**Kick-off: adjustable thermostat switch for a steam iron**

Our iron customer needs a thermostat that the user sets with a knob and that switches the soleplate heater. Volume is 200,000 a year. Works cost, with leads, should stay under €2.00.

**Duty**
- 2,500 W heater: 10 A at 250 V, single pole, class I. The iron supplies cover, earth and thermal fuse.
- IEC 60730-2-9, with 100,000 operations at full load. At least 1.5 mm of air between live and earthed metal at every setting.
- Settings from off to at least 210 °C. Off must stay off in a room at 5 °C. On and off points no more than 15 K apart.
- The soleplate can reach 250 °C.

**Knob**
- At least 280° of turn between solid stops; anticlockwise is hotter. No more than 0.12 N m to turn, and it stays where it is left.
- Users are rough: 1 N m against either stop, 50 N straight down.

**Fixed by the iron**
- One M4 screw into a flat, earthed boss. Knob axis 21.5 mm from the screw.
- The knob takes a 6 mm shaft, 5 mm over the flat, flat for at least 20 mm. The shaft's end stands 49 ±1 mm above the boss at off.
- The knob's boss is 18 mm across. A pocket in its underside, 165° anticlockwise from the flat, takes an upright finger, so that knobs with other scales won't push home.
- Two 1.5 mm² leads: one to an M4 stud about 100 mm from the screw, one to a crimped splice about 165 mm away.

**Room**
- 52 mm long, 46 mm wide without leads, 32 mm high without the shaft. Mass with leads under 50 g.

We are an appliance-controls firm with moulding, wiring, plating, turning, milling, press work, cold heading, welding and assembly. Our regular suppliers cover alloys, technical ceramics, springs, glass, fasteners and electronics.

**Design reasoning**

**What the iron asks of a strip of metal**

From off at 5 °C to 210 °C is 205 K of adjustment, all within one turn of a knob. The switch must then open and close within 15 K. Those two numbers shape the mechanism; 1 N m and 50 N shape the parts that the hand reaches.

I take a 0.9 mm bimetal with a specific deflection of 11.7e-6 per kelvin. Clamped at the screw, it has 29 mm free up to the point where it pushes. Its free rate is 11.7e-6 × 29² / 0.9 = 0.0109 mm/K. I count on 85% of that, 0.0093 mm/K, because the springs it lifts push back.

The simplest switch puts a contact on the bimetal. To open 0.35 mm it would need 0.35 / 0.0093 = 38 K; within 15 K it would open by only 0.14 mm. Contacts that creep apart like that arc too long at 10 A to last 100,000 operations. The contact has to snap.

**Where to put the snap**

The bimetal's 29 mm and a 24 mm blade, end to end with a 14 mm clamp, make 67 mm against 52 allowed. Side by side, two strips and two 13.5 mm terminal tails make about 55 mm against 46. So the leaves lie above the bimetal, all clamped in one stack: 46.3 mm long, 41 mm over the tails.

Should the bimetal carry current? Then it would need insulation from the boss, just where heat should enter. I leave it earthed, with its root on the flat tail of the clamping rivet, 0.4 mm above the boss. A ceramic push pin carries its movement to the live parts.

The pin lifts the front of a lever, a closed spring frame. The snap blade is welded under the lever's front bar and reaches back to the moving contact. A bowed tongue, cut from the blade, thrusts forward against a notch in a separate setting arm. While the notch lies above the line of the blade's legs, the contacts stay shut. As the bimetal lifts that line past the notch, the force reverses and the blade jumps open.

The anchor is 5.3 mm in front of the notch and the contact 19 mm behind it. With a 0.35 mm gap, the way back is 0.35 × 5.3 / 19 = 0.098 mm, which comes to 11 K at the push pin. A 0.5 mm gap would take nearly 16 K, so 0.35 it is, set to a feeler by bending a back stop on the lever.

The tongue's tip rises at 18° and the hook that holds it leans 12°. The 6° between them makes the tongue's shoulders rock on one edge; lying flat, they would resist the snap.

**One turn for the whole scale**

The shaft screws up and down in a fixed bush and carries a ceramic setting pin, against which the arm is sprung. A 4 mm lug on the shaft's collar meets a 5 mm tab on the bracket, which leaves 317°. With M6 × 1 the pin rises 0.88 mm. The arm magnifies this to 1.61 mm at the notch, or 2.16 mm at the push pin: 2.16 / 0.0093 = 232 K. A 0.75 mm pitch would give only 174 K.

The thread cannot be timed to the knob's flat, so the shaft may stand 0.5 mm high or low. That is 130 K. An M2.5 screw inside the hollow shaft corrects it: it moves the setting pin 1.2 mm either way and is locked with lacquer after calibration on a heated block.

A wave spring under the collar takes up the thread's play and holds the setting, with 47 N at off and 36 N at the top. The bush's 2.6 mm flange hangs below the bracket. On top, it would raise the collar by as much and use up the 32 mm of height.

The 50 N push bends the bracket over the spacer's edge, 14.75 mm from the shaft. In 2 mm steel that is 79 MPa and 0.027 mm, or 7 K of shift while the user leans on the knob, besides any play in the thread. In 1.5 mm it would be 17 K, more than the switch's whole differential.

**Keeping live plates off an earthed rivet**

The rivet and the M4 screw run through the middle of the live plates. The plates have 9.6 mm holes (the arm's is 10.2) round a 5.5 mm rivet, so there is 2.05 mm all round, and ceramic spigots stand in that space. A steatite housing would add protection, but 2 mm walls round this mechanism weigh about 19 g and take it past 50 g. The iron has a cover, so the stack stays open.

**Materials and making**

At 200,000 a year the flat parts come from strip dies: bracket and collar in nickel-plated DC01, terminals in bare 304 that welds to the leads. The three leaves are hard 301, with bend radii of four thicknesses. Bare, the legs of lever and blade would have about 27 milliohms and give off 2.7 W at 10 A; silvered, I estimate 7 milliohms. Bush and rivet are cold headed in C10C, which has the ductility for the rivet's rolled tail. Only the shaft is turned, in C260 brass, unleaded because its rim is staked over the collar.

I buy the bimetal blanked and aged from the strip mill, and also the ceramics, clad contact rivets, wave spring, set screw, fork terminal and end sleeve.

**Building it from the top down**

Rivet and bush are pressed into the bracket. The shaft, with its calibration screw, goes in through the wave spring until the flat stands right; the collar goes on with its lug against the tab and is staked. The work is then turned over on the rivet's head. In go the setting pin, the top spacer, the welded leaves with the upper terminal, the middle spacer, the lower terminal, the bottom spacer and the bimetal with its cemented pin. The rivet's tail is rolled over, the gap set, the switch calibrated and the leads welded on.

The leaves are welded at the root while a 40 N weight draws the arm back. That weight sets the tongue's thrust.

**Check against the memo**

- Range: not yet shown. It is 232 K against 205 at the 85% I count on, but 2.16 / 0.0109 = 198 K if the springs took nothing. The share has to be measured; above 96%, the bimetal must be thicker. With 232 K, calibrated to open at 230 °C at the top, it stays off at 5 °C.
- Differential: met by calculation, 11 K; friction at the push pin may add a little.
- Turn: met, 317° against 280°, anticlockwise hotter.
- Knob torque: to be tested. Dry, and with the shaft 0.5 mm low, 53 N × (4.9 + 2.7) mm × 0.2, plus the thread's climb, is about 0.09 N m. The arm's push adds at least 0.88 mm × 17 N/mm = 15 N on the thread, or 0.01 N m; past 0.12 in all, the wave spring must be softer. Holding the setting is to be tested too.
- 50 N push: the bracket is sound at 79 MPa against a yield of at least 140. With the shaft 0.5 mm high, the spring leaves 20 N for the bush's press fit, which is to be tested.
- 1 N m at the stops: open. The lug sees 85 N and 115 MPa. The tab's foot is twisted to about 100 MPa in shear, and the softest DC01 yields at 81. The tab must be wider or the sheet stronger, and then be tested.
- Air: met at nominal sizes, 2.05 mm at the rivet and an estimated 2 mm from arm to bush at the top setting. Loose fits can take 0.4 mm from the first.
- 250 °C, 10 A, 100,000 operations and IEC 60730-2-9: to be tested.
- Size: met, 46.3 × 41 × 29.5 mm with the shaft at its highest.
- Mass: met, 35 g plus about 7 g of leads.
- Screw, shaft, knob pocket and lead ends: met, with a 4.5 mm bore for the M4, a 22 mm flat, the finger 165° from it, and leads ending about 103 and 165 mm out. The shaft's end stands at 49 ±0.5 mm.
- €2.00: not costed. The open stack, the single rivet that clamps and mounts, and the strip stampings serve it.

Weak spots still open: near the switching point the contacts close with only about 0.1 N, and more would cost differential or spring stress. If they weld or overheat at 10 A, the tongue must thrust harder. The live plates are kept from turning only by the squeeze of rivet and screw; if a pull on the leads shifts them, they need a key. Tempering the leaves at 400 °C and annealing the rivet still need a place in our production.

design.py (build123d, millimetres) builds the pieces and their assembly, and ends with product, the parts list, where each made piece names the folder of its shop programs.

FILE: design.py
"""Adjustable snap-action bimetal thermostat for a steam iron, 10 A 250 V, with its two leads.

Current: red lead, lower terminal, contacts, snap blade, lever, upper terminal, blue lead. Blade and lever are silvered and
welded together, 7 milliohms in all; the tongue's pivot and the arm lie in parallel with them, and so see 70 mV at most.
The blade's bowed tongue thrusts against a notch in the setting arm, and holds the contacts shut while the notch lies
above the blade's legs. The bimetal lifts the lever, and with it the legs; as they pass the notch, the blade snaps open.
The shaft sets the height of the notch, and so the temperature.
Thermal fuse, cover and earth wire belong to the iron; its M4 screw through the rivet earths bracket, shaft and bimetal.
"""
from math import asin, atan2, cos, degrees, hypot, radians, sin, tan

from build123d import *


# Places along the blades, from the rivet's axis
shaft_x, push_x = 21.5, 36
contact_x, anchor_x = 10.5, 34.8  # the two ends of the snap blade's span
notch_x = 29.5  # where the tongue bears on the setting arm

# Stack
stack_d, corner_r = 14, 1.2
spacer_d, spacer_low, spacer_mid, spacer_top = 13.5, 5, 3.8, 6.3
spacer_bore, spigot_d, spigot_len, spigot_hole = 5.9, 9.2, 2.8, 9.6  # room for ceramic as fired; the spigots end 0.7 apart
rivet_d, rivet_bore, rivet_hole = 5.5, 4.5, 5.6  # the bore is the clearance hole for an M4 screw
rivet_head_d, rivet_head_h, rivet_r = 10, 0.7, 0.5
neck_d, neck_len, knurl_grip = 7, 1.8, 0.1  # the rivet's knurled neck keeps the bracket from turning
rivet_tail_d, rivet_tail_h = 8, 0.4  # flat face for the soleplate

# Bracket, bush and stop collar
bracket_t, bracket_len, bracket_bend_r = 2, 32, 1
tab_x, tab_w, tab_h = 33.2, 5, 7
thread_d, pitch = 6, 1  # M6, greased
bush_d, bush_flange_d, bush_flange_h, pilot_d, pilot_h = 8.5, 10, 2.6, 8.2, 1.4
collar_d, collar_t, collar_hole, collar_bend_r = 12, 1.2, 7.1, 0.6
lug_len, lug_w, lug_blend = 13.5, 4, 3
finger_x, finger_w, finger_h, finger_r, finger_angle = 6.6, 3.6, 2.4, 1.7, 105
serration_d, serrations = 1, 12

# Shaft. It is screwed in until its flat stands right, and so lies within half a pitch of its drawn height:
# the thread's relief, the friction spring and the calibration screw all have room for that
shaft_d, shaft_len, top_chamfer = 6, 33.5, 0.3
shoulder_d, shoulder_t, shoulder_h, end_chamfer = 8, 0.5, 9, 0.6
relief_d, relief_len = 4.6, 2
flat_across, flat_len, flat_angle = 5, 22, -60  # 6 x 5 D-shaft for a push-on knob
seat_d, seat_len, rim_d = 7, 2.4, 7.4  # the collar's seat, and its rim once it is staked
tooth_d, tooth_h, tooth_depth = 1.2, 0.4, 0.6  # each stake spreads over the collar and down into a serration
bore_d, bore_mouth = 3, 3.8
bore_depth, lacquer_h = 20, 1.5
screw_d, screw_pitch, screw_len = 2.5, 0.45, 8  # calibrates by 1.2 either way through the bore
pin_d, pin_len, pin_bore, pin_depth = 2.5, 9, 2.7, 7
spring_d, spring_bore, spring_len, spring_free, spring_rate = 11, 8.6, 3.6, 7.5, 12  # N/mm: 47 N when off, 36 N at the top setting

# Terminals and contacts
terminal_t, tail_w, tail_len, tail_blend = 0.8, 6.5, 20.5, 10
contact_d, contact_h, contact_crown, contact_shank, contact_hole = 3.2, 1, 6, 1.5, 1.6
stake_d, stake_h, contact_edge = 2.3, 0.6, 3
contact_gap = 0.35  # set to a feeler by bending the lever's back stop

# Bimetal and push pin
bimetal_t, bimetal_len, bimetal_tip_w, bimetal_taper = 0.9, 39, 7.2, (7, 25)
bimetal_radii = (5, 10, 10, 0.6)  # corners, from root to tip
bimetal_nick = 2  # in one edge only, so that the jigs take it low-expansion side up
bimetal_curl = 11.7e-6  # specific deflection per kelvin of DIN 1715 TB1170, which is linear to 380 C
push_d, push_tip_d, push_tip_h, push_hole = 3.4, 2, 1.4, 2.2
push_crown = 0.15  # the shoulder falls away, so that it bears near its axis as the pin tilts
push_slot = (-2, 0.2)  # the pin's tip draws back 1.6 as the bimetal curls
cement_d, cement_h = 5.4, 2.8

# Leaf springs. The tongue thrusts with 40 N as drawn: the contacts close with 0.1 N, and press with 1 N when cold at the top setting
hard_bend = 4  # inner bend radius of spring strip, in thicknesses
lever_t, lever_w, lever_len, lever_window = 0.4, 14.5, 38.3, 10
step_x, step_angle = 32.4, 35
window_x, backstop_w = 7.6, 3
arm_t, arm_w, arm_len, arm_r, arm_rise = 0.5, 8.6, 28, 1.4, 3
hook_w, hook_lip, hook_slot, hook_lean = 5.8, 1, (2.2, 0.6), 12
arm_hole = 10.2  # the welding jig draws the arm back with a weight, which sets the thrust
blade_t, blade_w, blade_window, pad_x, pad_w = 0.3, 9.8, 6.4, 31.2, 5.2
ear_w, ear_len = 2.2, 0.5
bar_w, weld_d, weld_dent, weld_pitch = 14, 1.6, 0.05, 10.4
tongue_x, tongue_w, tongue_angle, bow_r = 13, 5, 12, 30
tip_len, tip_angle = 1, 18  # the tongue's turned-up tip
nib_w, nib_len, notch_drop = 2, 1, 0.15
seat_play = 0.06  # the tongue's thrust closes this gap at the hook

# Leads
lead_d, core_d = 3.5, 1.6
fork_t, fork_w, fork_slot, fork_len = 0.7, 9.2, 4.3, 23  # the slot takes an M4 screw
fork_grip, fork_crimp, fork_neck, fork_shoulder = 3, (5, 9.5), 11.5, 15.3
sleeve_d, sleeve_len = 2.6, 8
crimp_pitch, crimp_w, crimp_depth, crimps = 1.8, 0.6, 0.15, 3

# Heights of the undersides
bimetal_z = rivet_tail_h
lower_z = bimetal_z + bimetal_t + spacer_low
lever_z = lower_z + terminal_t + spacer_mid
arm_z = lever_z + lever_t
upper_z = arm_z + arm_t
bracket_z = upper_z + terminal_t + spacer_top
collar_z = bracket_z + bracket_t + spring_len
shaft_z = collar_z - shoulder_h
blade_z = lower_z + terminal_t + 2 * contact_h + contact_gap
step_h = lever_z - blade_z - blade_t
grip = bracket_z + bracket_t - bimetal_z
push_h = blade_z - bimetal_z - bimetal_t
thread_len = shoulder_h - shoulder_t - relief_len

# The arm bends as if hinged a third of the way from the stack to the setting pin
arm_hinge_x = stack_d / 2 + (shaft_x - stack_d / 2) / 3
pin_z = upper_z + (shaft_x - arm_hinge_x) * tan(radians(arm_rise))
notch_z = blade_z + blade_t / 2 - notch_drop

# Drawn cold and switched off, with the lug against the tab; turning the shaft anticlockwise raises the setting
lug_angle = degrees(atan2(tab_w / 2, tab_x - shaft_x) + asin(lug_w / 2 / hypot(tab_w / 2, tab_x - shaft_x)))
turn = 360 - 2 * lug_angle  # 317 degrees
pin_lift = pitch * turn / 360
notch_lift = pin_lift * (notch_x - arm_hinge_x) / (shaft_x - arm_hinge_x)
bimetal_share = 0.85  # of the free deflection; the rest goes in the give of bimetal, lever and arm, and the push pin's tilt
push_per_kelvin = bimetal_share * bimetal_curl * (push_x - stack_d / 2) ** 2 / bimetal_t
push_lift = notch_lift * (push_x - contact_x) / (notch_x - contact_x)
setting_span = push_lift / push_per_kelvin  # 232 K: calibrated to open at 230 C, it stays off down to 0 C
over_centre = contact_gap * (anchor_x - notch_x) / (notch_x - contact_x)
differential = over_centre * (push_x - contact_x) / (anchor_x - contact_x) / push_per_kelvin  # 11 K
room, coldest, hottest = 20, 0, 250  # degrees C

# Middle lines of the bent strips, as (x, z) corners above each piece's underside
tab_line = [(bracket_len, bracket_t / 2), (tab_x + bracket_t / 2, bracket_t / 2), (tab_x + bracket_t / 2, bracket_t + tab_h)]
finger_line = [(collar_d / 2 - 1, collar_t / 2), (finger_x + collar_t / 2, collar_t / 2), (finger_x + collar_t / 2, collar_t + finger_h)]
lever_line = [(-lever_w / 2, lever_t / 2), (step_x, lever_t / 2),
              (step_x + step_h / tan(radians(step_angle)), lever_t / 2 - step_h), (lever_len, lever_t / 2 - step_h)]
backstop_line = [(window_x, lever_t / 2), (window_x + 0.6, lever_t / 2), (contact_x - 0.2, lever_t / 2 - step_h + stake_h)]
slope = tan(radians(tongue_angle))
nib_dx, nib_dz = cos(radians(tip_angle)), sin(radians(tip_angle))
tip_x, tip_drop = notch_x - tip_len * nib_dx, notch_drop + tip_len * nib_dz
bow_x = (tongue_x + tip_x + tip_drop / slope) / 2
tongue_line = [(tongue_x - 0.6, blade_t / 2), (tongue_x, blade_t / 2), (bow_x, blade_t / 2 - (bow_x - tongue_x) * slope),
               (tip_x, blade_t / 2 - tip_drop), (notch_x, blade_t / 2 - notch_drop)]
nib_line = [tongue_line[-1], (notch_x + nib_len * nib_dx, tongue_line[-1][1] + nib_len * nib_dz)]

# The hook leans, so the thrust always seats the nib on the slot's lower edge. The tongue's tip rises more steeply
# than that, so its shoulders rock on their lower edge as on a knife edge, and never lie flat on the hook
hook_dx, hook_dz = cos(radians(hook_lean)), sin(radians(hook_lean))
seat_x, seat_z = notch_x + (arm_t / 2 + seat_play) * hook_dx, notch_z - arm_z + (arm_t / 2 + seat_play) * hook_dz
rise = tan(radians(arm_rise))
hook_len = (arm_t / 2 + (seat_x - arm_hinge_x) * rise - seat_z) / (hook_dx + hook_dz * rise)
slot_lift = (hook_slot[1] - blade_t) / 2
arm_line = [(-stack_d / 2, arm_t / 2), (arm_hinge_x, arm_t / 2), *[(seat_x - up * hook_dz, seat_z + up * hook_dx) for up in (hook_len, -hook_lip)]]

FROM_X, UP = (Align.MIN, Align.CENTER), (Align.CENTER, Align.CENTER, Align.MIN)


def strip(line, t, width, *inner_radii):
    """A bent strip of one thickness along its middle line."""
    with BuildPart() as part:
        with BuildSketch(Plane.XZ):
            with BuildLine():
                if inner_radii:
                    FilletPolyline(*line, radius=[r + t / 2 for r in inner_radii])
                else:
                    Line(*line)
            trace(line_width=t)
        extrude(amount=width / 2, both=True)
    return part.part


def ring(outer, inner, height):
    with BuildPart() as part:
        with BuildSketch():
            Circle(outer / 2)
            Circle(inner / 2, mode=Mode.SUBTRACT)
        extrude(amount=height)
    return part.part


def bracket_plan():
    with BuildSketch() as plan:
        Rectangle(bracket_len, stack_d, align=FROM_X)
        fillet(plan.vertices().group_by(Axis.X)[-1], corner_r)
        Circle(stack_d / 2)
        Circle((neck_d - knurl_grip) / 2, mode=Mode.SUBTRACT)
        with Locations((shaft_x, 0)):
            Circle((bush_d - knurl_grip) / 2, mode=Mode.SUBTRACT)
    return plan.sketch


def make_bracket():
    with BuildPart() as part:
        extrude(bracket_plan(), amount=bracket_t)
        add(strip(tab_line, bracket_t, tab_w, bracket_bend_r))
        fillet(part.edges().filter_by(Axis.X).group_by(Axis.Z)[-1], bracket_t / 2)
    return part.part


def make_bush():
    """Origin under the bracket, in which it is knurled. The pilot above centres the friction spring."""
    with BuildPart() as part:
        with Locations((0, 0, -bush_flange_h)):
            Cylinder(bush_flange_d / 2, bush_flange_h, align=UP)
        Cylinder(bush_d / 2, bracket_t, align=UP)
        Cylinder(pilot_d / 2, bracket_t + pilot_h, align=UP)
        Hole(thread_d / 2)
    return part.part


def collar_plan():
    with BuildSketch() as plan:
        Circle(collar_d / 2)
        Rectangle(lug_len, lug_w, align=FROM_X)
        fillet(plan.vertices().group_by(Axis.X)[-1], collar_t / 2)
        fillet(plan.vertices().filter_by_position(Axis.X, collar_d / 4, collar_d / 2 - 0.1), lug_blend)
        Circle(collar_hole / 2, mode=Mode.SUBTRACT)
        with PolarLocations(seat_d / 2, serrations):  # the shaft is staked into these
            Circle(serration_d / 2, mode=Mode.SUBTRACT)
    return plan.sketch


def make_stop_collar():
    with BuildPart() as part:
        extrude(collar_plan(), amount=collar_t)
        add(strip(finger_line, collar_t, finger_w, collar_bend_r), rotation=(0, 0, finger_angle))  # the knob engages it
        fillet(part.faces().sort_by(Axis.Z)[-1].edges().sort_by(SortBy.LENGTH)[:2], finger_r)
    return part.part


def make_shaft(staked=True):
    """Before staking, the teeth's metal is a higher rim on the collar's seat."""
    collar_top, point = shoulder_h + collar_t, tan(radians(31))
    seat_top = collar_top + tooth_h if staked else shoulder_h + seat_len
    floor, core = shaft_len - bore_depth, screw_d / 2
    with BuildPart() as part:
        with BuildSketch(Plane.XZ) as section:
            Polygon((pin_bore / 2, 0), (thread_d / 2, 0), (thread_d / 2, thread_len), (relief_d / 2, thread_len),
                    (relief_d / 2, shoulder_h - shoulder_t), (shoulder_d / 2, shoulder_h - shoulder_t),
                    (shoulder_d / 2, shoulder_h), (seat_d / 2, shoulder_h), (seat_d / 2, seat_top - top_chamfer),
                    (seat_d / 2 - top_chamfer, seat_top), (shaft_d / 2, seat_top), (shaft_d / 2, shaft_len), (bore_d / 2, shaft_len),
                    (bore_d / 2, floor), (core, floor - (bore_d / 2 - core) * point),
                    (core, pin_depth + (pin_bore / 2 - core) * point), (pin_bore / 2, pin_depth), align=None)
            chamfer(section.vertices().group_by(Axis.Y)[0].sort_by(Axis.X)[-1], end_chamfer)
            chamfer(section.vertices().group_by(Axis.Y)[-1].sort_by(Axis.X)[-1], top_chamfer)
            chamfer(section.vertices().group_by(Axis.Y)[-1].sort_by(Axis.X)[0], (bore_mouth - bore_d) / 2)
        revolve(axis=Axis.Z)
        with BuildSketch(Plane.XY.offset(shaft_len)):
            with Locations((flat_across - shaft_d / 2, 0)):
                Rectangle(shaft_d, shaft_d, align=FROM_X)
        extrude(amount=-flat_len, mode=Mode.SUBTRACT)
        if staked:
            with BuildSketch(Plane.XY.offset(collar_top)):
                Circle(rim_d / 2)
                with PolarLocations(seat_d / 2, serrations):
                    Circle(tooth_d / 2)
                Circle(shaft_d / 2, mode=Mode.SUBTRACT)
            extrude(amount=tooth_h)
            with Locations((0, 0, collar_top - tooth_depth)), PolarLocations(seat_d / 2, serrations):
                Cylinder(serration_d / 2, tooth_depth, align=UP)
    return part.part


def make_rivet(rolled=True):
    """Origin under the bimetal. Before its tail is rolled over, the same metal is a longer tube."""
    tail = rivet_tail_h * (rivet_tail_d**2 - rivet_bore**2) / (rivet_d**2 - rivet_bore**2)
    with BuildPart() as part:
        with Locations((0, 0, grip)):
            Cylinder(rivet_head_d / 2, rivet_head_h, align=UP)
        with Locations((0, 0, grip - neck_len)):
            Cylinder(neck_d / 2, neck_len, align=UP)
        Cylinder(rivet_d / 2, grip, align=UP)
        with Locations((0, 0, -rivet_tail_h if rolled else -tail)):
            Cylinder((rivet_tail_d if rolled else rivet_d) / 2, rivet_tail_h if rolled else tail, align=UP)
        Hole(rivet_bore / 2)
        fillet(part.edges().group_by(Axis.Z)[-1], rivet_r)
    return part.part


def make_shouldered_spacer(height):
    """Origin on the shoulder. The spigot centres the live plates and keeps them from the rivet."""
    with BuildPart() as part:
        with Locations((0, 0, -height)):
            Cylinder(spacer_d / 2, height, align=UP)
        Cylinder(spigot_d / 2, spigot_len, align=UP)
        Hole(spacer_bore / 2)
    return part.part


def terminal_plan(contact_arm):
    with BuildSketch() as plan:
        Circle(stack_d / 2)
        with Locations((0, tail_len / 2)):
            SlotOverall(tail_len, tail_w, rotation=90)
        fillet(plan.vertices().filter_by_position(Axis.Y, 1, stack_d / 2), tail_blend)
        if contact_arm:
            with Locations((contact_x / 2, 0)):
                SlotCenterToCenter(contact_x, 2 * contact_edge)
            fillet(plan.vertices().filter_by_position(Axis.X, stack_d / 2 - 0.8, stack_d / 2 - 0.5), 1)
            with Locations((contact_x, 0)):
                Circle(contact_hole / 2, mode=Mode.SUBTRACT)
        Circle(spigot_hole / 2, mode=Mode.SUBTRACT)
    return plan.sketch


def make_upper_terminal():
    with BuildPart() as part:
        extrude(terminal_plan(False), amount=terminal_t)
    return part.part


def make_lower_terminal():
    with BuildPart() as part:
        extrude(terminal_plan(True), amount=terminal_t)
    return part.part


def make_contact(sheet):
    """A crowned contact rivet, as staked through the sheet. The head stands on z = 0."""
    with BuildPart() as part:
        Cylinder(contact_d / 2, contact_h, align=UP)
        with Locations((0, 0, contact_h - contact_crown)):
            Sphere(contact_crown, mode=Mode.INTERSECT)
        with Locations((0, 0, -sheet)):
            Cylinder(contact_shank / 2, sheet, align=UP)
        with Locations((0, 0, -sheet - stake_h)):
            Cylinder(stake_d / 2, stake_h, align=UP)
    return part.part


def bimetal_plan():
    side = [(-stack_d / 2, stack_d / 2), (bimetal_taper[0], stack_d / 2), (bimetal_taper[1], bimetal_tip_w / 2), (bimetal_len, bimetal_tip_w / 2)]
    with BuildSketch() as plan:
        Polygon(*[(x, -y) for x, y in side], *side[::-1], align=None)
        for corners, radius in zip(plan.vertices().group_by(Axis.X), bimetal_radii):
            fillet(corners, radius)
        Circle(rivet_hole / 2, mode=Mode.SUBTRACT)
        with Locations((push_x, 0)):
            Circle(push_hole / 2, mode=Mode.SUBTRACT)
        with Locations((0, stack_d / 2)):
            Circle(bimetal_nick / 2, mode=Mode.SUBTRACT)
    return plan.sketch


def make_bimetal():
    """The low-expansion layer lies on top, so heat curls the tip upward."""
    with BuildPart() as part:
        extrude(bimetal_plan(), amount=bimetal_t)
    return part.part


def make_push_pin():
    """Origin on the bimetal; its shoulder carries the blade's pad, and so the lever."""
    tip, top = push_tip_d / 2, push_h + push_tip_h
    with BuildPart() as part:
        with BuildSketch(Plane.XZ) as section:
            Polygon((0, -bimetal_t), (tip, -bimetal_t), (tip, 0), (push_d / 2, 0), (push_d / 2, push_h - push_crown),
                    (push_hole / 2, push_h), (tip, push_h), (tip, top), (0, top), align=None)
            fillet(section.vertices().group_by(Axis.Y)[-1].sort_by(Axis.X)[-1], 0.7)
        revolve(axis=Axis.Z)
    return part.part


def make_cement():
    with BuildPart() as part:
        with BuildSketch(Plane.XZ):
            Ellipse(cement_d / 2, cement_h)
            with Locations((push_d / 2, 0)):
                Rectangle(cement_d, cement_h, align=(Align.MIN, Align.MIN), mode=Mode.INTERSECT)
        revolve(axis=Axis.Z)
    return part.part


def push_opening():
    """The push pin's slot, alike in lever and blade."""
    with BuildSketch() as opening:
        with Locations((push_x + sum(push_slot) / 2, 0)):
            SlotCenterToCenter(push_slot[1] - push_slot[0], push_hole)
    return opening.sketch


def lever_plan(extra=0):
    """extra: the length that the step takes up."""
    with BuildSketch() as plan:
        Rectangle(lever_len + extra, lever_w, align=FROM_X)
        fillet(plan.vertices().group_by(Axis.X)[-1], corner_r)
        Circle(lever_w / 2)
        Circle(spigot_hole / 2, mode=Mode.SUBTRACT)
        with Locations((window_x, 0)):
            RectangleRounded(anchor_x + extra - window_x, lever_window, 0.4, align=FROM_X, mode=Mode.SUBTRACT)
        add(Pos(extra, 0) * push_opening(), mode=Mode.SUBTRACT)
    return plan.sketch


def make_lever():
    """A closed frame. The blade pulls on the front bar below the legs, and so keeps it down on the push pin."""
    radius = hard_bend * lever_t
    with BuildPart() as part:
        extrude(lever_plan(), amount=2 * step_h, both=True)
        add(strip(lever_line, lever_t, lever_w + 2, radius, radius), mode=Mode.INTERSECT)
        add(strip(backstop_line, lever_t, backstop_w, radius))  # stops the open contact
        with Locations(((anchor_x + lever_len) / 2, 0, lever_t - step_h)), GridLocations(0, weld_pitch, 1, 2):
            Hole(weld_d / 2, weld_dent)  # the dents of two spot welds
    return part.part


def arm_plan(length):
    with BuildSketch() as plan:
        Rectangle(arm_len, arm_w, align=FROM_X)
        fillet(plan.vertices().group_by(Axis.X)[-1], arm_r)
        Rectangle(length, hook_w, align=FROM_X)
        Circle(stack_d / 2)
        Circle(arm_hole / 2, mode=Mode.SUBTRACT)
    return plan.sketch


def make_setting_arm():
    radius = hard_bend * arm_t
    with BuildPart() as part:
        extrude(arm_plan(pad_x), amount=hook_len + hook_lip, both=True)
        add(strip(arm_line, arm_t, stack_d + 2, radius, radius), mode=Mode.INTERSECT)
        with BuildSketch(Plane((seat_x, 0, seat_z), x_dir=(0, 1, 0), z_dir=(hook_dx, 0, hook_dz))):
            with Locations((0, slot_lift)):
                Rectangle(*hook_slot)
        extrude(amount=arm_t, both=True, mode=Mode.SUBTRACT)
    return part.part


def blade_plan():
    start, end = contact_x - contact_edge, lever_len + ear_len
    with BuildSketch() as plan:
        with Locations((start, 0)):
            Rectangle(end - start, blade_w, align=FROM_X)
        with Locations((end, 0)):
            Rectangle(2 * ear_len, blade_w - 2 * ear_w, mode=Mode.SUBTRACT)
        fillet(plan.vertices().group_by(Axis.X)[-1], 0.5)
        fillet(plan.vertices().group_by(Axis.X)[0], 2)
        with Locations((anchor_x, 0)):  # lies under the lever's front bar
            RectangleRounded(lever_len - anchor_x, bar_w, corner_r, align=FROM_X)
        with Locations((tongue_line[0][0], 0)):
            Rectangle(anchor_x - tongue_line[0][0], blade_window, align=FROM_X, mode=Mode.SUBTRACT)
        with Locations((pad_x, 0)):  # the push pin's shoulder bears under this pad
            RectangleRounded(lever_len - pad_x, pad_w, 0.5, align=FROM_X)
        with Locations((contact_x, 0)):
            Circle(contact_hole / 2, mode=Mode.SUBTRACT)
        add(push_opening(), mode=Mode.SUBTRACT)
    return plan.sketch


def make_snap_blade():
    with BuildPart() as part:
        extrude(blade_plan(), amount=blade_t)
        add(strip(tongue_line, blade_t, tongue_w, hard_bend * blade_t, bow_r, hard_bend * blade_t))
        add(strip(nib_line, blade_t, nib_w))
    return part.part


def make_setting_pin():
    with BuildPart() as part:
        Cylinder(pin_d / 2, pin_len, align=UP)
        fillet(part.edges().sort_by(Axis.Z)[0], pin_d / 2 - 0.01)
    return part.part


def make_calibration_screw():
    with BuildPart() as part:
        with Locations((0, 0, -screw_len)):
            Cylinder(screw_d / 2, screw_len, align=UP)
        chamfer(part.edges().sort_by(Axis.Z)[0], 0.3)
        with BuildSketch():
            RegularPolygon(0.65, 6, major_radius=False)
        extrude(amount=-2.3, mode=Mode.SUBTRACT)
    return part.part


def make_lacquer():
    with BuildPart() as part:
        Cylinder(bore_d / 2, lacquer_h, align=UP)
    return part.part

def make_fork_terminal():
    """Origin under the lead's end of the insulation crimp."""
    side = [(0, 1.2), (fork_crimp[1], 1.2), (fork_neck, 2.2), (fork_shoulder, fork_w / 2), (fork_len, fork_w / 2)]
    with BuildPart() as part:
        with BuildSketch() as plan:
            Polygon(*[(x, -y) for x, y in side], *side[::-1], align=None)
            with Locations((fork_len, 0)):
                SlotOverall(2 * (fork_len - fork_shoulder), fork_slot, mode=Mode.SUBTRACT)
            fillet(plan.vertices().group_by(Axis.X)[-1], 0.5)
        extrude(amount=fork_t)
        with BuildSketch(Plane.YZ):  # wings round the insulation
            with Locations((0, fork_t + lead_d / 2)):
                RectangleRounded(lead_d + 1.2, lead_d + 2 * fork_t - 0.2, 1.8)
                Circle(lead_d / 2, mode=Mode.SUBTRACT)
                Rectangle(0.6, lead_d, align=(Align.CENTER, Align.MIN), mode=Mode.SUBTRACT)
        extrude(amount=fork_grip)
        with BuildSketch(Plane.YZ.offset(fork_crimp[0])):  # two wings rolled into the strands
            Rectangle(3.6, 2, align=(Align.CENTER, Align.MIN))
            with Locations((-0.8, 2), (0.8, 2)):
                Circle(1)
            with Locations((0, fork_t + core_d / 2)):
                Circle(core_d / 2, mode=Mode.SUBTRACT)
        extrude(amount=fork_crimp[1] - fork_crimp[0])
    return part.part


def make_end_sleeve():
    with BuildPart() as part:
        Cylinder(sleeve_d / 2, sleeve_len, align=UP)
        fillet(part.edges().sort_by(Axis.Z)[-1], 0.35)
        Hole(core_d / 2)
        with BuildSketch(Plane.XZ):  # the crimp's grooves
            with Locations((sleeve_d / 2, sleeve_len / 2)), GridLocations(0, crimp_pitch, 1, crimps):
                Ellipse(crimp_depth, crimp_w / 2)
        revolve(axis=Axis.Z, mode=Mode.SUBTRACT)
    return part.part


# The leads, 1.5 mm2 copper in silicone and glass braid, are welded to the terminals last. Each point is (place, direction)
fork_at = Location((79.6, 35.1, 0), (0, 0, 3))
sleeve_at = Location((157.5, -33.8, lead_d / 2), (0, 0, 8))
blue_z, red_z, weld_y = upper_z + terminal_t + core_d / 2, lower_z - core_d / 2, tail_len - tail_w / 2


def along(place, x, z=0):
    return (place * Pos(x, 0, z)).position, Plane(place).x_dir


blue_weld = [((-1, -weld_y, blue_z), (1, 0, 0)), ((7.5, -weld_y, blue_z), (1, 0, 0))]
blue_lead = [blue_weld[-1], ((22, -17.4, 13.2), (1, -0.05, -0.02)), ((51, -20.8, 12), (1, -0.14, -0.11)),
             ((102, -27.1, 4), (1, -0.11, -0.12)), ((140, -32.3, 1.8), (1, -0.15, 0)), along(sleeve_at, 0)]
red_weld = [((-2, weld_y, red_z), (1, 0, 0)), ((3.5, weld_y + 0.8, red_z), (1, 0.25, 0))]
red_lead = [red_weld[-1], ((41, 30, 4), (1, 0.3, -0.05)), ((60, 34.2, 3), (1, 0.12, -0.04)), along(fork_at, fork_grip + 1, fork_t + lead_d / 2)]


def cable(d, finish, points):
    return {"d": d, "finish": finish, "through": [["stack", place, way] for place, way in points]}


if __name__ == "__main__":
    on_shaft = Pos(shaft_x, 0, 0) * Rot(0, 0, lug_angle)
    assembly = Compound(children=[
        Pos(0, 0, bracket_z) * make_bracket(),  # Bracket-1
        Pos(shaft_x, 0, bracket_z) * make_bush(),  # Bush-1
        Pos(0, 0, bimetal_z) * make_rivet(),  # Rivet-1
        Pos(0, 0, bimetal_z) * make_bimetal(),  # Bimetal-1
        Pos(0, 0, lower_z) * make_shouldered_spacer(spacer_low),  # Bottom spacer-1
        Pos(0, 0, lever_z - spacer_mid) * ring(spacer_d, spigot_hole, spacer_mid),  # Middle spacer-1
        Pos(0, 0, bracket_z - spacer_top) * Rot(180, 0, 0) * make_shouldered_spacer(spacer_top),  # Top spacer-1
        Pos(0, 0, lower_z) * make_lower_terminal(),  # Lower terminal-1
        Pos(0, 0, upper_z) * Rot(0, 0, 180) * make_upper_terminal(),  # Upper terminal-1
        Pos(0, 0, lever_z) * make_lever(),  # Lever-1
        Pos(0, 0, arm_z) * make_setting_arm(),  # Setting arm-1
        Pos(0, 0, blade_z) * make_snap_blade(),  # Snap blade-1
        Pos(contact_x, 0, lower_z + terminal_t) * make_contact(terminal_t),  # Fixed contact-1
        Pos(contact_x, 0, blade_z) * Rot(180, 0, 0) * make_contact(blade_t),  # Moving contact-1
        Pos(push_x, 0, bimetal_z + bimetal_t) * make_push_pin(),  # Push pin-1
        Pos(push_x, 0, bimetal_z + bimetal_t) * make_cement(),  # Cement-1
        on_shaft * Pos(0, 0, shaft_z) * Rot(0, 0, flat_angle) * make_shaft(),  # Shaft-1
        on_shaft * Pos(0, 0, collar_z) * make_stop_collar(),  # Stop collar-1
        on_shaft * Pos(0, 0, collar_z - spring_len) * ring(spring_d, spring_bore, spring_len),  # Friction spring-1
        on_shaft * Pos(0, 0, pin_z) * make_setting_pin(),  # Setting pin-1
        on_shaft * Pos(0, 0, pin_z + pin_len + screw_len) * make_calibration_screw(),  # Calibration screw-1
        on_shaft * Pos(0, 0, pin_z + pin_len + screw_len) * make_lacquer(),  # Lacquer-1
        fork_at * make_fork_terminal(),  # Fork terminal-1
        sleeve_at * Rot(0, 90, 0) * make_end_sleeve(),  # End sleeve-1
    ])

    def tilt(celsius, root_x=stack_d / 2):
        """The angle through which the push pin has risen, seen from the bimetal's root or the lever's."""
        return degrees(asin(push_per_kelvin * (celsius - room) / (push_x - root_x)))

    cotton = 200
    arm_angle = degrees(asin(pin_lift / (shaft_x - arm_hinge_x)))
    snap_angle = degrees(asin(contact_gap / (anchor_x - contact_x)))
    lifts = [0, -1, 0]
    purple = {"material": "ceramic", "finish": "#7d3a6c ceramic"}
    leaf = {"material": "stainless spring steel 301", "finish": "stainless steel", "flexible": True}
    plated = {"material": "steel DC01", "finish": "nickel"}
    headed = {"material": "cold-heading steel C10C", "finish": "nickel"}
    stainless = {"material": "stainless steel 304", "finish": "stainless steel"}
    contact = {"bought": f"contact rivet {contact_d} x {contact_h} x {contact_shank}, crowned, 0.4 of AgNi10 on copper",
               "material": "copper", "finish": "silver", "grams": 0.1}
    product = {
        "name": "Adjustable bimetal thermostat",
        "yearly": 200000,
        "part_of": "steam iron",
        "stands": False,
        "mounted": ["Rivet-1"],
        "pieces": {
            "Bracket": {"folder": "bracket", **plated},
            "Bush": {"folder": "bush", **headed,
                     "threads": [{"male": False, "d": thread_d, "pitch": pitch, "from": [0, 0, -bush_flange_h], "to": [0, 0, bracket_t + pilot_h]}]},
            "Rivet": {"folder": "rivet", **headed, "set": True},
            "Bimetal": {"bought": f"thermostat bimetal blade {bimetal_t} thick, DIN 1715 TB1170 (FeNi20Mn6 clad on FeNi42), blanked and aged at 350 C by the strip mill",
                        "material": "thermostat bimetal TB1170", "finish": "blackened steel", "grams": 3.2},
            "Lower terminal": {"folder": "lower_terminal", **stainless},
            "Upper terminal": {"folder": "upper_terminal", **stainless},
            "Stop collar": {"folder": "stop_collar", **plated},
            "Lever": {"folder": "lever", **leaf, "finish": "silver"},
            "Setting arm": {"folder": "setting_arm", **leaf},
            "Snap blade": {"folder": "snap_blade", **leaf, "finish": "silver"},
            "Fixed contact": contact,
            "Moving contact": contact,
            "Shaft": {"folder": "shaft", "material": "brass C260", "finish": "brass", "set": True,
                      "threads": [{"male": True, "d": thread_d, "pitch": pitch, "from": [0, 0, 0], "to": [0, 0, thread_len]},
                                  {"male": False, "d": screw_d, "pitch": screw_pitch, "from": [0, 0, pin_depth], "to": [0, 0, shaft_len - bore_depth]}]},
            "Friction spring": {"bought": f"crest-to-crest wave spring {spring_d} x {spring_bore}, 17-7 PH, free length {spring_free}, solid 2, {spring_rate} N/mm",
                                "material": "stainless steel 17-7 PH", "finish": "blackened steel", "grams": 0.5},
            "Calibration screw": {"bought": f"ISO4026 M{screw_d}x{screw_len}", "material": "stainless steel 304"},
            "Lacquer": {"bought": "silicone locking lacquer, 300 C", "material": "silicone resin", "finish": "#dfe4ee paint", "grams": 0.02},
            "Bottom spacer": {"bought": f"ceramic shoulder bush {spacer_d} x {spacer_bore} x {spacer_low}, spigot {spigot_d} x {spigot_len}", **purple, "grams": 1.9},
            "Middle spacer": {"bought": f"ceramic spacer {spacer_d} x {spigot_hole} x {spacer_mid}", **purple, "grams": 0.8},
            "Top spacer": {"bought": f"ceramic shoulder bush {spacer_d} x {spacer_bore} x {spacer_top}, spigot {spigot_d} x {spigot_len}", **purple, "grams": 2.4},
            "Push pin": {"bought": f"shouldered ceramic pin {push_d} x {bimetal_t + push_h + push_tip_h:.1f}", **purple, "grams": 0.2},
            "Setting pin": {"bought": f"steatite pin {pin_d} x {pin_len}", "material": "ceramic", "finish": "white ceramic", "grams": 0.2},
            "Cement": {"bought": "ceramic cement, 1000 C", "material": "ceramic", "finish": "#dfe4ee ceramic", "grams": 0.05},
            "Fork terminal": {"bought": "open-barrel fork terminal M4, 1.5 mm2", "material": "brass", "finish": "nickel", "grams": 0.9},
            "End sleeve": {"bought": f"crimp end splice for 1.5 mm2, {sleeve_d} x {sleeve_len}", "material": "brass", "finish": "brass", "grams": 0.2},
        },
        # The setting pin is loose in its bore; the arm keeps it up against the screw, so it goes with the shaft
        "bodies": {"stack": [], "shaft": ["Shaft-1", "Stop collar-1", "Calibration screw-1", "Lacquer-1", "Setting pin-1"],
                   "sensor": ["Bimetal-1", "Push pin-1", "Cement-1"], "frame": ["Lever-1"], "blade": ["Snap blade-1", "Moving contact-1"]},
        "joins": [
            ["Rivet-1", "Bimetal-1", "stake"],  # the rolled tail squeezes the whole stack against the head, and the iron's screw adds to that
            ["Rivet-1", "Bracket-1", "press"],
            ["Bush-1", "Bracket-1", "press"],
            ["Fixed contact-1", "Lower terminal-1", "stake"],
            ["Moving contact-1", "Snap blade-1", "stake"],
            ["Snap blade-1", "Lever-1", "weld"],  # two spot welds on the front bar
            ["Lever-1", "Setting arm-1", "weld"],  # spot welds at the root take the tongue's thrust
            ["Upper terminal-1", "Setting arm-1", "weld"],
            ["Cement-1", "Push pin-1", "glue"],
            ["Cement-1", "Bimetal-1", "glue"],
            ["Shaft-1", "Stop collar-1", "stake"],
            ["Lacquer-1", "Calibration screw-1", "glue"],
            ["Lacquer-1", "Shaft-1", "glue"],
        ],
        "joints": [{"name": "setting", "type": "screw", "on": "stack", "moves": "shaft", "at": [shaft_x, 0, bracket_z], "axis": [0, 0, 1],
                    "pitch": pitch, "range": [0, turn], "holds_by": ["Friction spring-1", "Stop collar-1"]},
                   # The roots of bimetal and lever stay clamped, and each bends along its length
                   {"name": "heat", "type": "hinge", "on": "stack", "moves": "sensor", "at": [stack_d / 2, 0, bimetal_z + bimetal_t / 2], "axis": lifts,
                    "range": [tilt(coldest), tilt(hottest)], "flexes": "Bimetal-1", "holds_by": "load"},
                   {"name": "lever", "type": "hinge", "on": "stack", "moves": "frame", "at": [contact_x, 0, lever_z + lever_t / 2], "axis": lifts,
                    "range": [tilt(coldest, contact_x), tilt(hottest, contact_x)], "flexes": "Lever-1"},
                   # The tongue's thrust holds the blade at either stop and throws it over by itself
                   {"name": "snap", "type": "hinge", "on": "frame", "moves": "blade", "at": [anchor_x, 0, blade_z + blade_t / 2], "axis": lifts,
                    "range": [0, snap_angle], "flexes": "Snap blade-1", "holds_by": "load"}],
        "limbs": [  # each bends along its whole length, and has no hinge
            {"name": "arm", "of": "Setting arm-1", "box": [[arm_hinge_x, -8, -5], [40, 8, 3]],
             "at": [arm_hinge_x, 0, arm_z + arm_t / 2], "axis": lifts, "range": [0, arm_angle]},
            {"name": "tongue", "of": "Snap blade-1", "box": [[tongue_x, -tongue_w / 2 - 0.2, -4], [pad_x - 0.4, tongue_w / 2 + 0.2, 2]],
             "at": [tongue_x, 0, blade_z + blade_t / 2], "axis": lifts, "range": [-7, 8]},
        ],
        "followers": [
            {"joint": "arm", "between": ["arm", "Setting pin-1"], "toward": 1},
            {"joint": "lever", "between": ["Snap blade-1", "Push pin-1"], "toward": -1},
            {"joint": "tongue", "between": ["tongue", "arm"], "pushed": True},
        ],
        "bends": [["Snap blade-1", "Setting arm-1"]],
        "stops": [
            {"joint": "setting", "at": 0, "between": ["Stop collar-1", "Bracket-1"]},
            {"joint": "setting", "at": turn, "between": ["Stop collar-1", "Bracket-1"]},
            {"joint": "snap", "at": 0, "between": ["Moving contact-1", "Lever-1"]},
            {"joint": "snap", "at": snap_angle, "between": ["Moving contact-1", "Fixed contact-1"]},
        ],
        "springs": [{"copy": "Friction spring-1", "from": ["stack", [shaft_x, 0, collar_z - spring_len]], "to": ["shaft", [shaft_x, 0, collar_z]]}],
        "cables": [  # one conductor runs through each lead; its bare ends, crimped in fork and sleeve or welded, are lengths of their own
            cable(lead_d, "#0c8fd0 fabric", blue_lead),
            cable(lead_d, "#8a2c28 fabric", red_lead),
            cable(core_d, "copper", blue_weld),
            cable(core_d, "copper", red_weld),
            cable(core_d, "copper", [along(fork_at, fork_grip, fork_t + core_d / 2), along(fork_at, fork_neck, fork_t + core_d / 2)]),
            cable(core_d, "copper", [along(sleeve_at, 0), along(sleeve_at, sleeve_len - core_d / 2)]),
        ],
        "order": [
            {"put": ["Bracket-1"]},
            {"put": ["Rivet-1"], "from": [0, 0, 1], "travel": 30},
            {"put": ["Bush-1"], "from": [0, 0, -1], "travel": 5},
            {"put": ["Friction spring-1"], "from": [0, 0, 1], "travel": 10},
            {"group": "spindle", "steps": [{"put": ["Shaft-1"]}, {"put": ["Calibration screw-1"], "from": [0, 0, 1], "travel": 30}]},
            {"put": ["@spindle"], "from": [0, 0, 1], "travel": 20},
            {"put": ["Stop collar-1"], "from": [0, 0, 1], "travel": 30},  # lug against the tab; staked two teeth a stroke, the shaft's end on an anvil
            {"put": ["Setting pin-1"], "from": [0, 0, -1], "travel": 10},  # from here on the work lies upside down, on the rivet's head
            {"put": ["Top spacer-1"], "from": [0, 0, -1], "travel": 30},
            {"group": "leaves", "steps": [
                {"put": ["Snap blade-1"]},
                {"put": ["Moving contact-1"], "from": [0, 0, -1], "travel": 5},
                {"put": ["Lever-1"], "from": [0, 0, 1], "travel": 5},  # welded on, and the three are silvered as one
                {"put": ["Setting arm-1"], "path": [[nib_dx, 0, nib_dz], [0, 0, 8]]},
                {"put": ["Upper terminal-1"], "from": [0, 0, 1], "travel": 5}]},
            {"put": ["@leaves"], "from": [0, 0, -1], "travel": 25},
            {"put": ["Middle spacer-1"], "from": [0, 0, -1], "travel": 20},
            {"group": "contact plate", "steps": [{"put": ["Lower terminal-1"]}, {"put": ["Fixed contact-1"], "from": [0, 0, 1], "travel": 5}]},
            {"put": ["@contact plate"], "from": [0, 0, -1], "travel": 20},
            {"put": ["Bottom spacer-1"], "from": [0, 0, -1], "travel": 15},
            {"group": "bimetal with pin", "steps": [{"put": ["Bimetal-1"]}, {"put": ["Push pin-1"], "from": [0, 0, 1], "travel": 5}, {"put": ["Cement-1"], "in_place": "poured"}]},
            {"put": ["@bimetal with pin"], "from": [0, 0, -1], "travel": 20},  # then the rivet's tail is rolled over
            {"put": ["Lacquer-1"], "in_place": "poured"},  # after calibration on a heated block
            {"put": ["Fork terminal-1", "End sleeve-1"], "from": [1, 0, 0], "travel": 15},
        ],
        # The watts are those of the heater that it switches
        "spec": {"volts": 250, "watts": 2500, "grams": 35,
                 "loads": [{"joint": "setting", "newton_metres": 1}, {"on": "Shaft-1", "newtons": 50, "way": [0, 0, -1]}]},
        "show": [
            {"move": {"setting": turn * (room + differential) / setting_span}, "seconds": 0.4},
            {"move": {"snap": snap_angle}, "seconds": 0.1},
            {"move": {"setting": turn * cotton / setting_span}, "seconds": 1.2},
            {"move": {"heat": tilt(cotton)}, "seconds": 1.5},
            {"move": {"snap": 0}, "seconds": 0.1},
            {"move": {"heat": tilt(cotton - differential)}, "seconds": 0.5},
            {"move": {"snap": snap_angle}, "seconds": 0.1},
            {"move": {"heat": tilt(cotton)}, "seconds": 0.5},
            {"move": {"snap": 0}, "seconds": 0.1},
            {"move": {"setting": 0, "heat": 0}, "seconds": 1.5},
        ],
    }
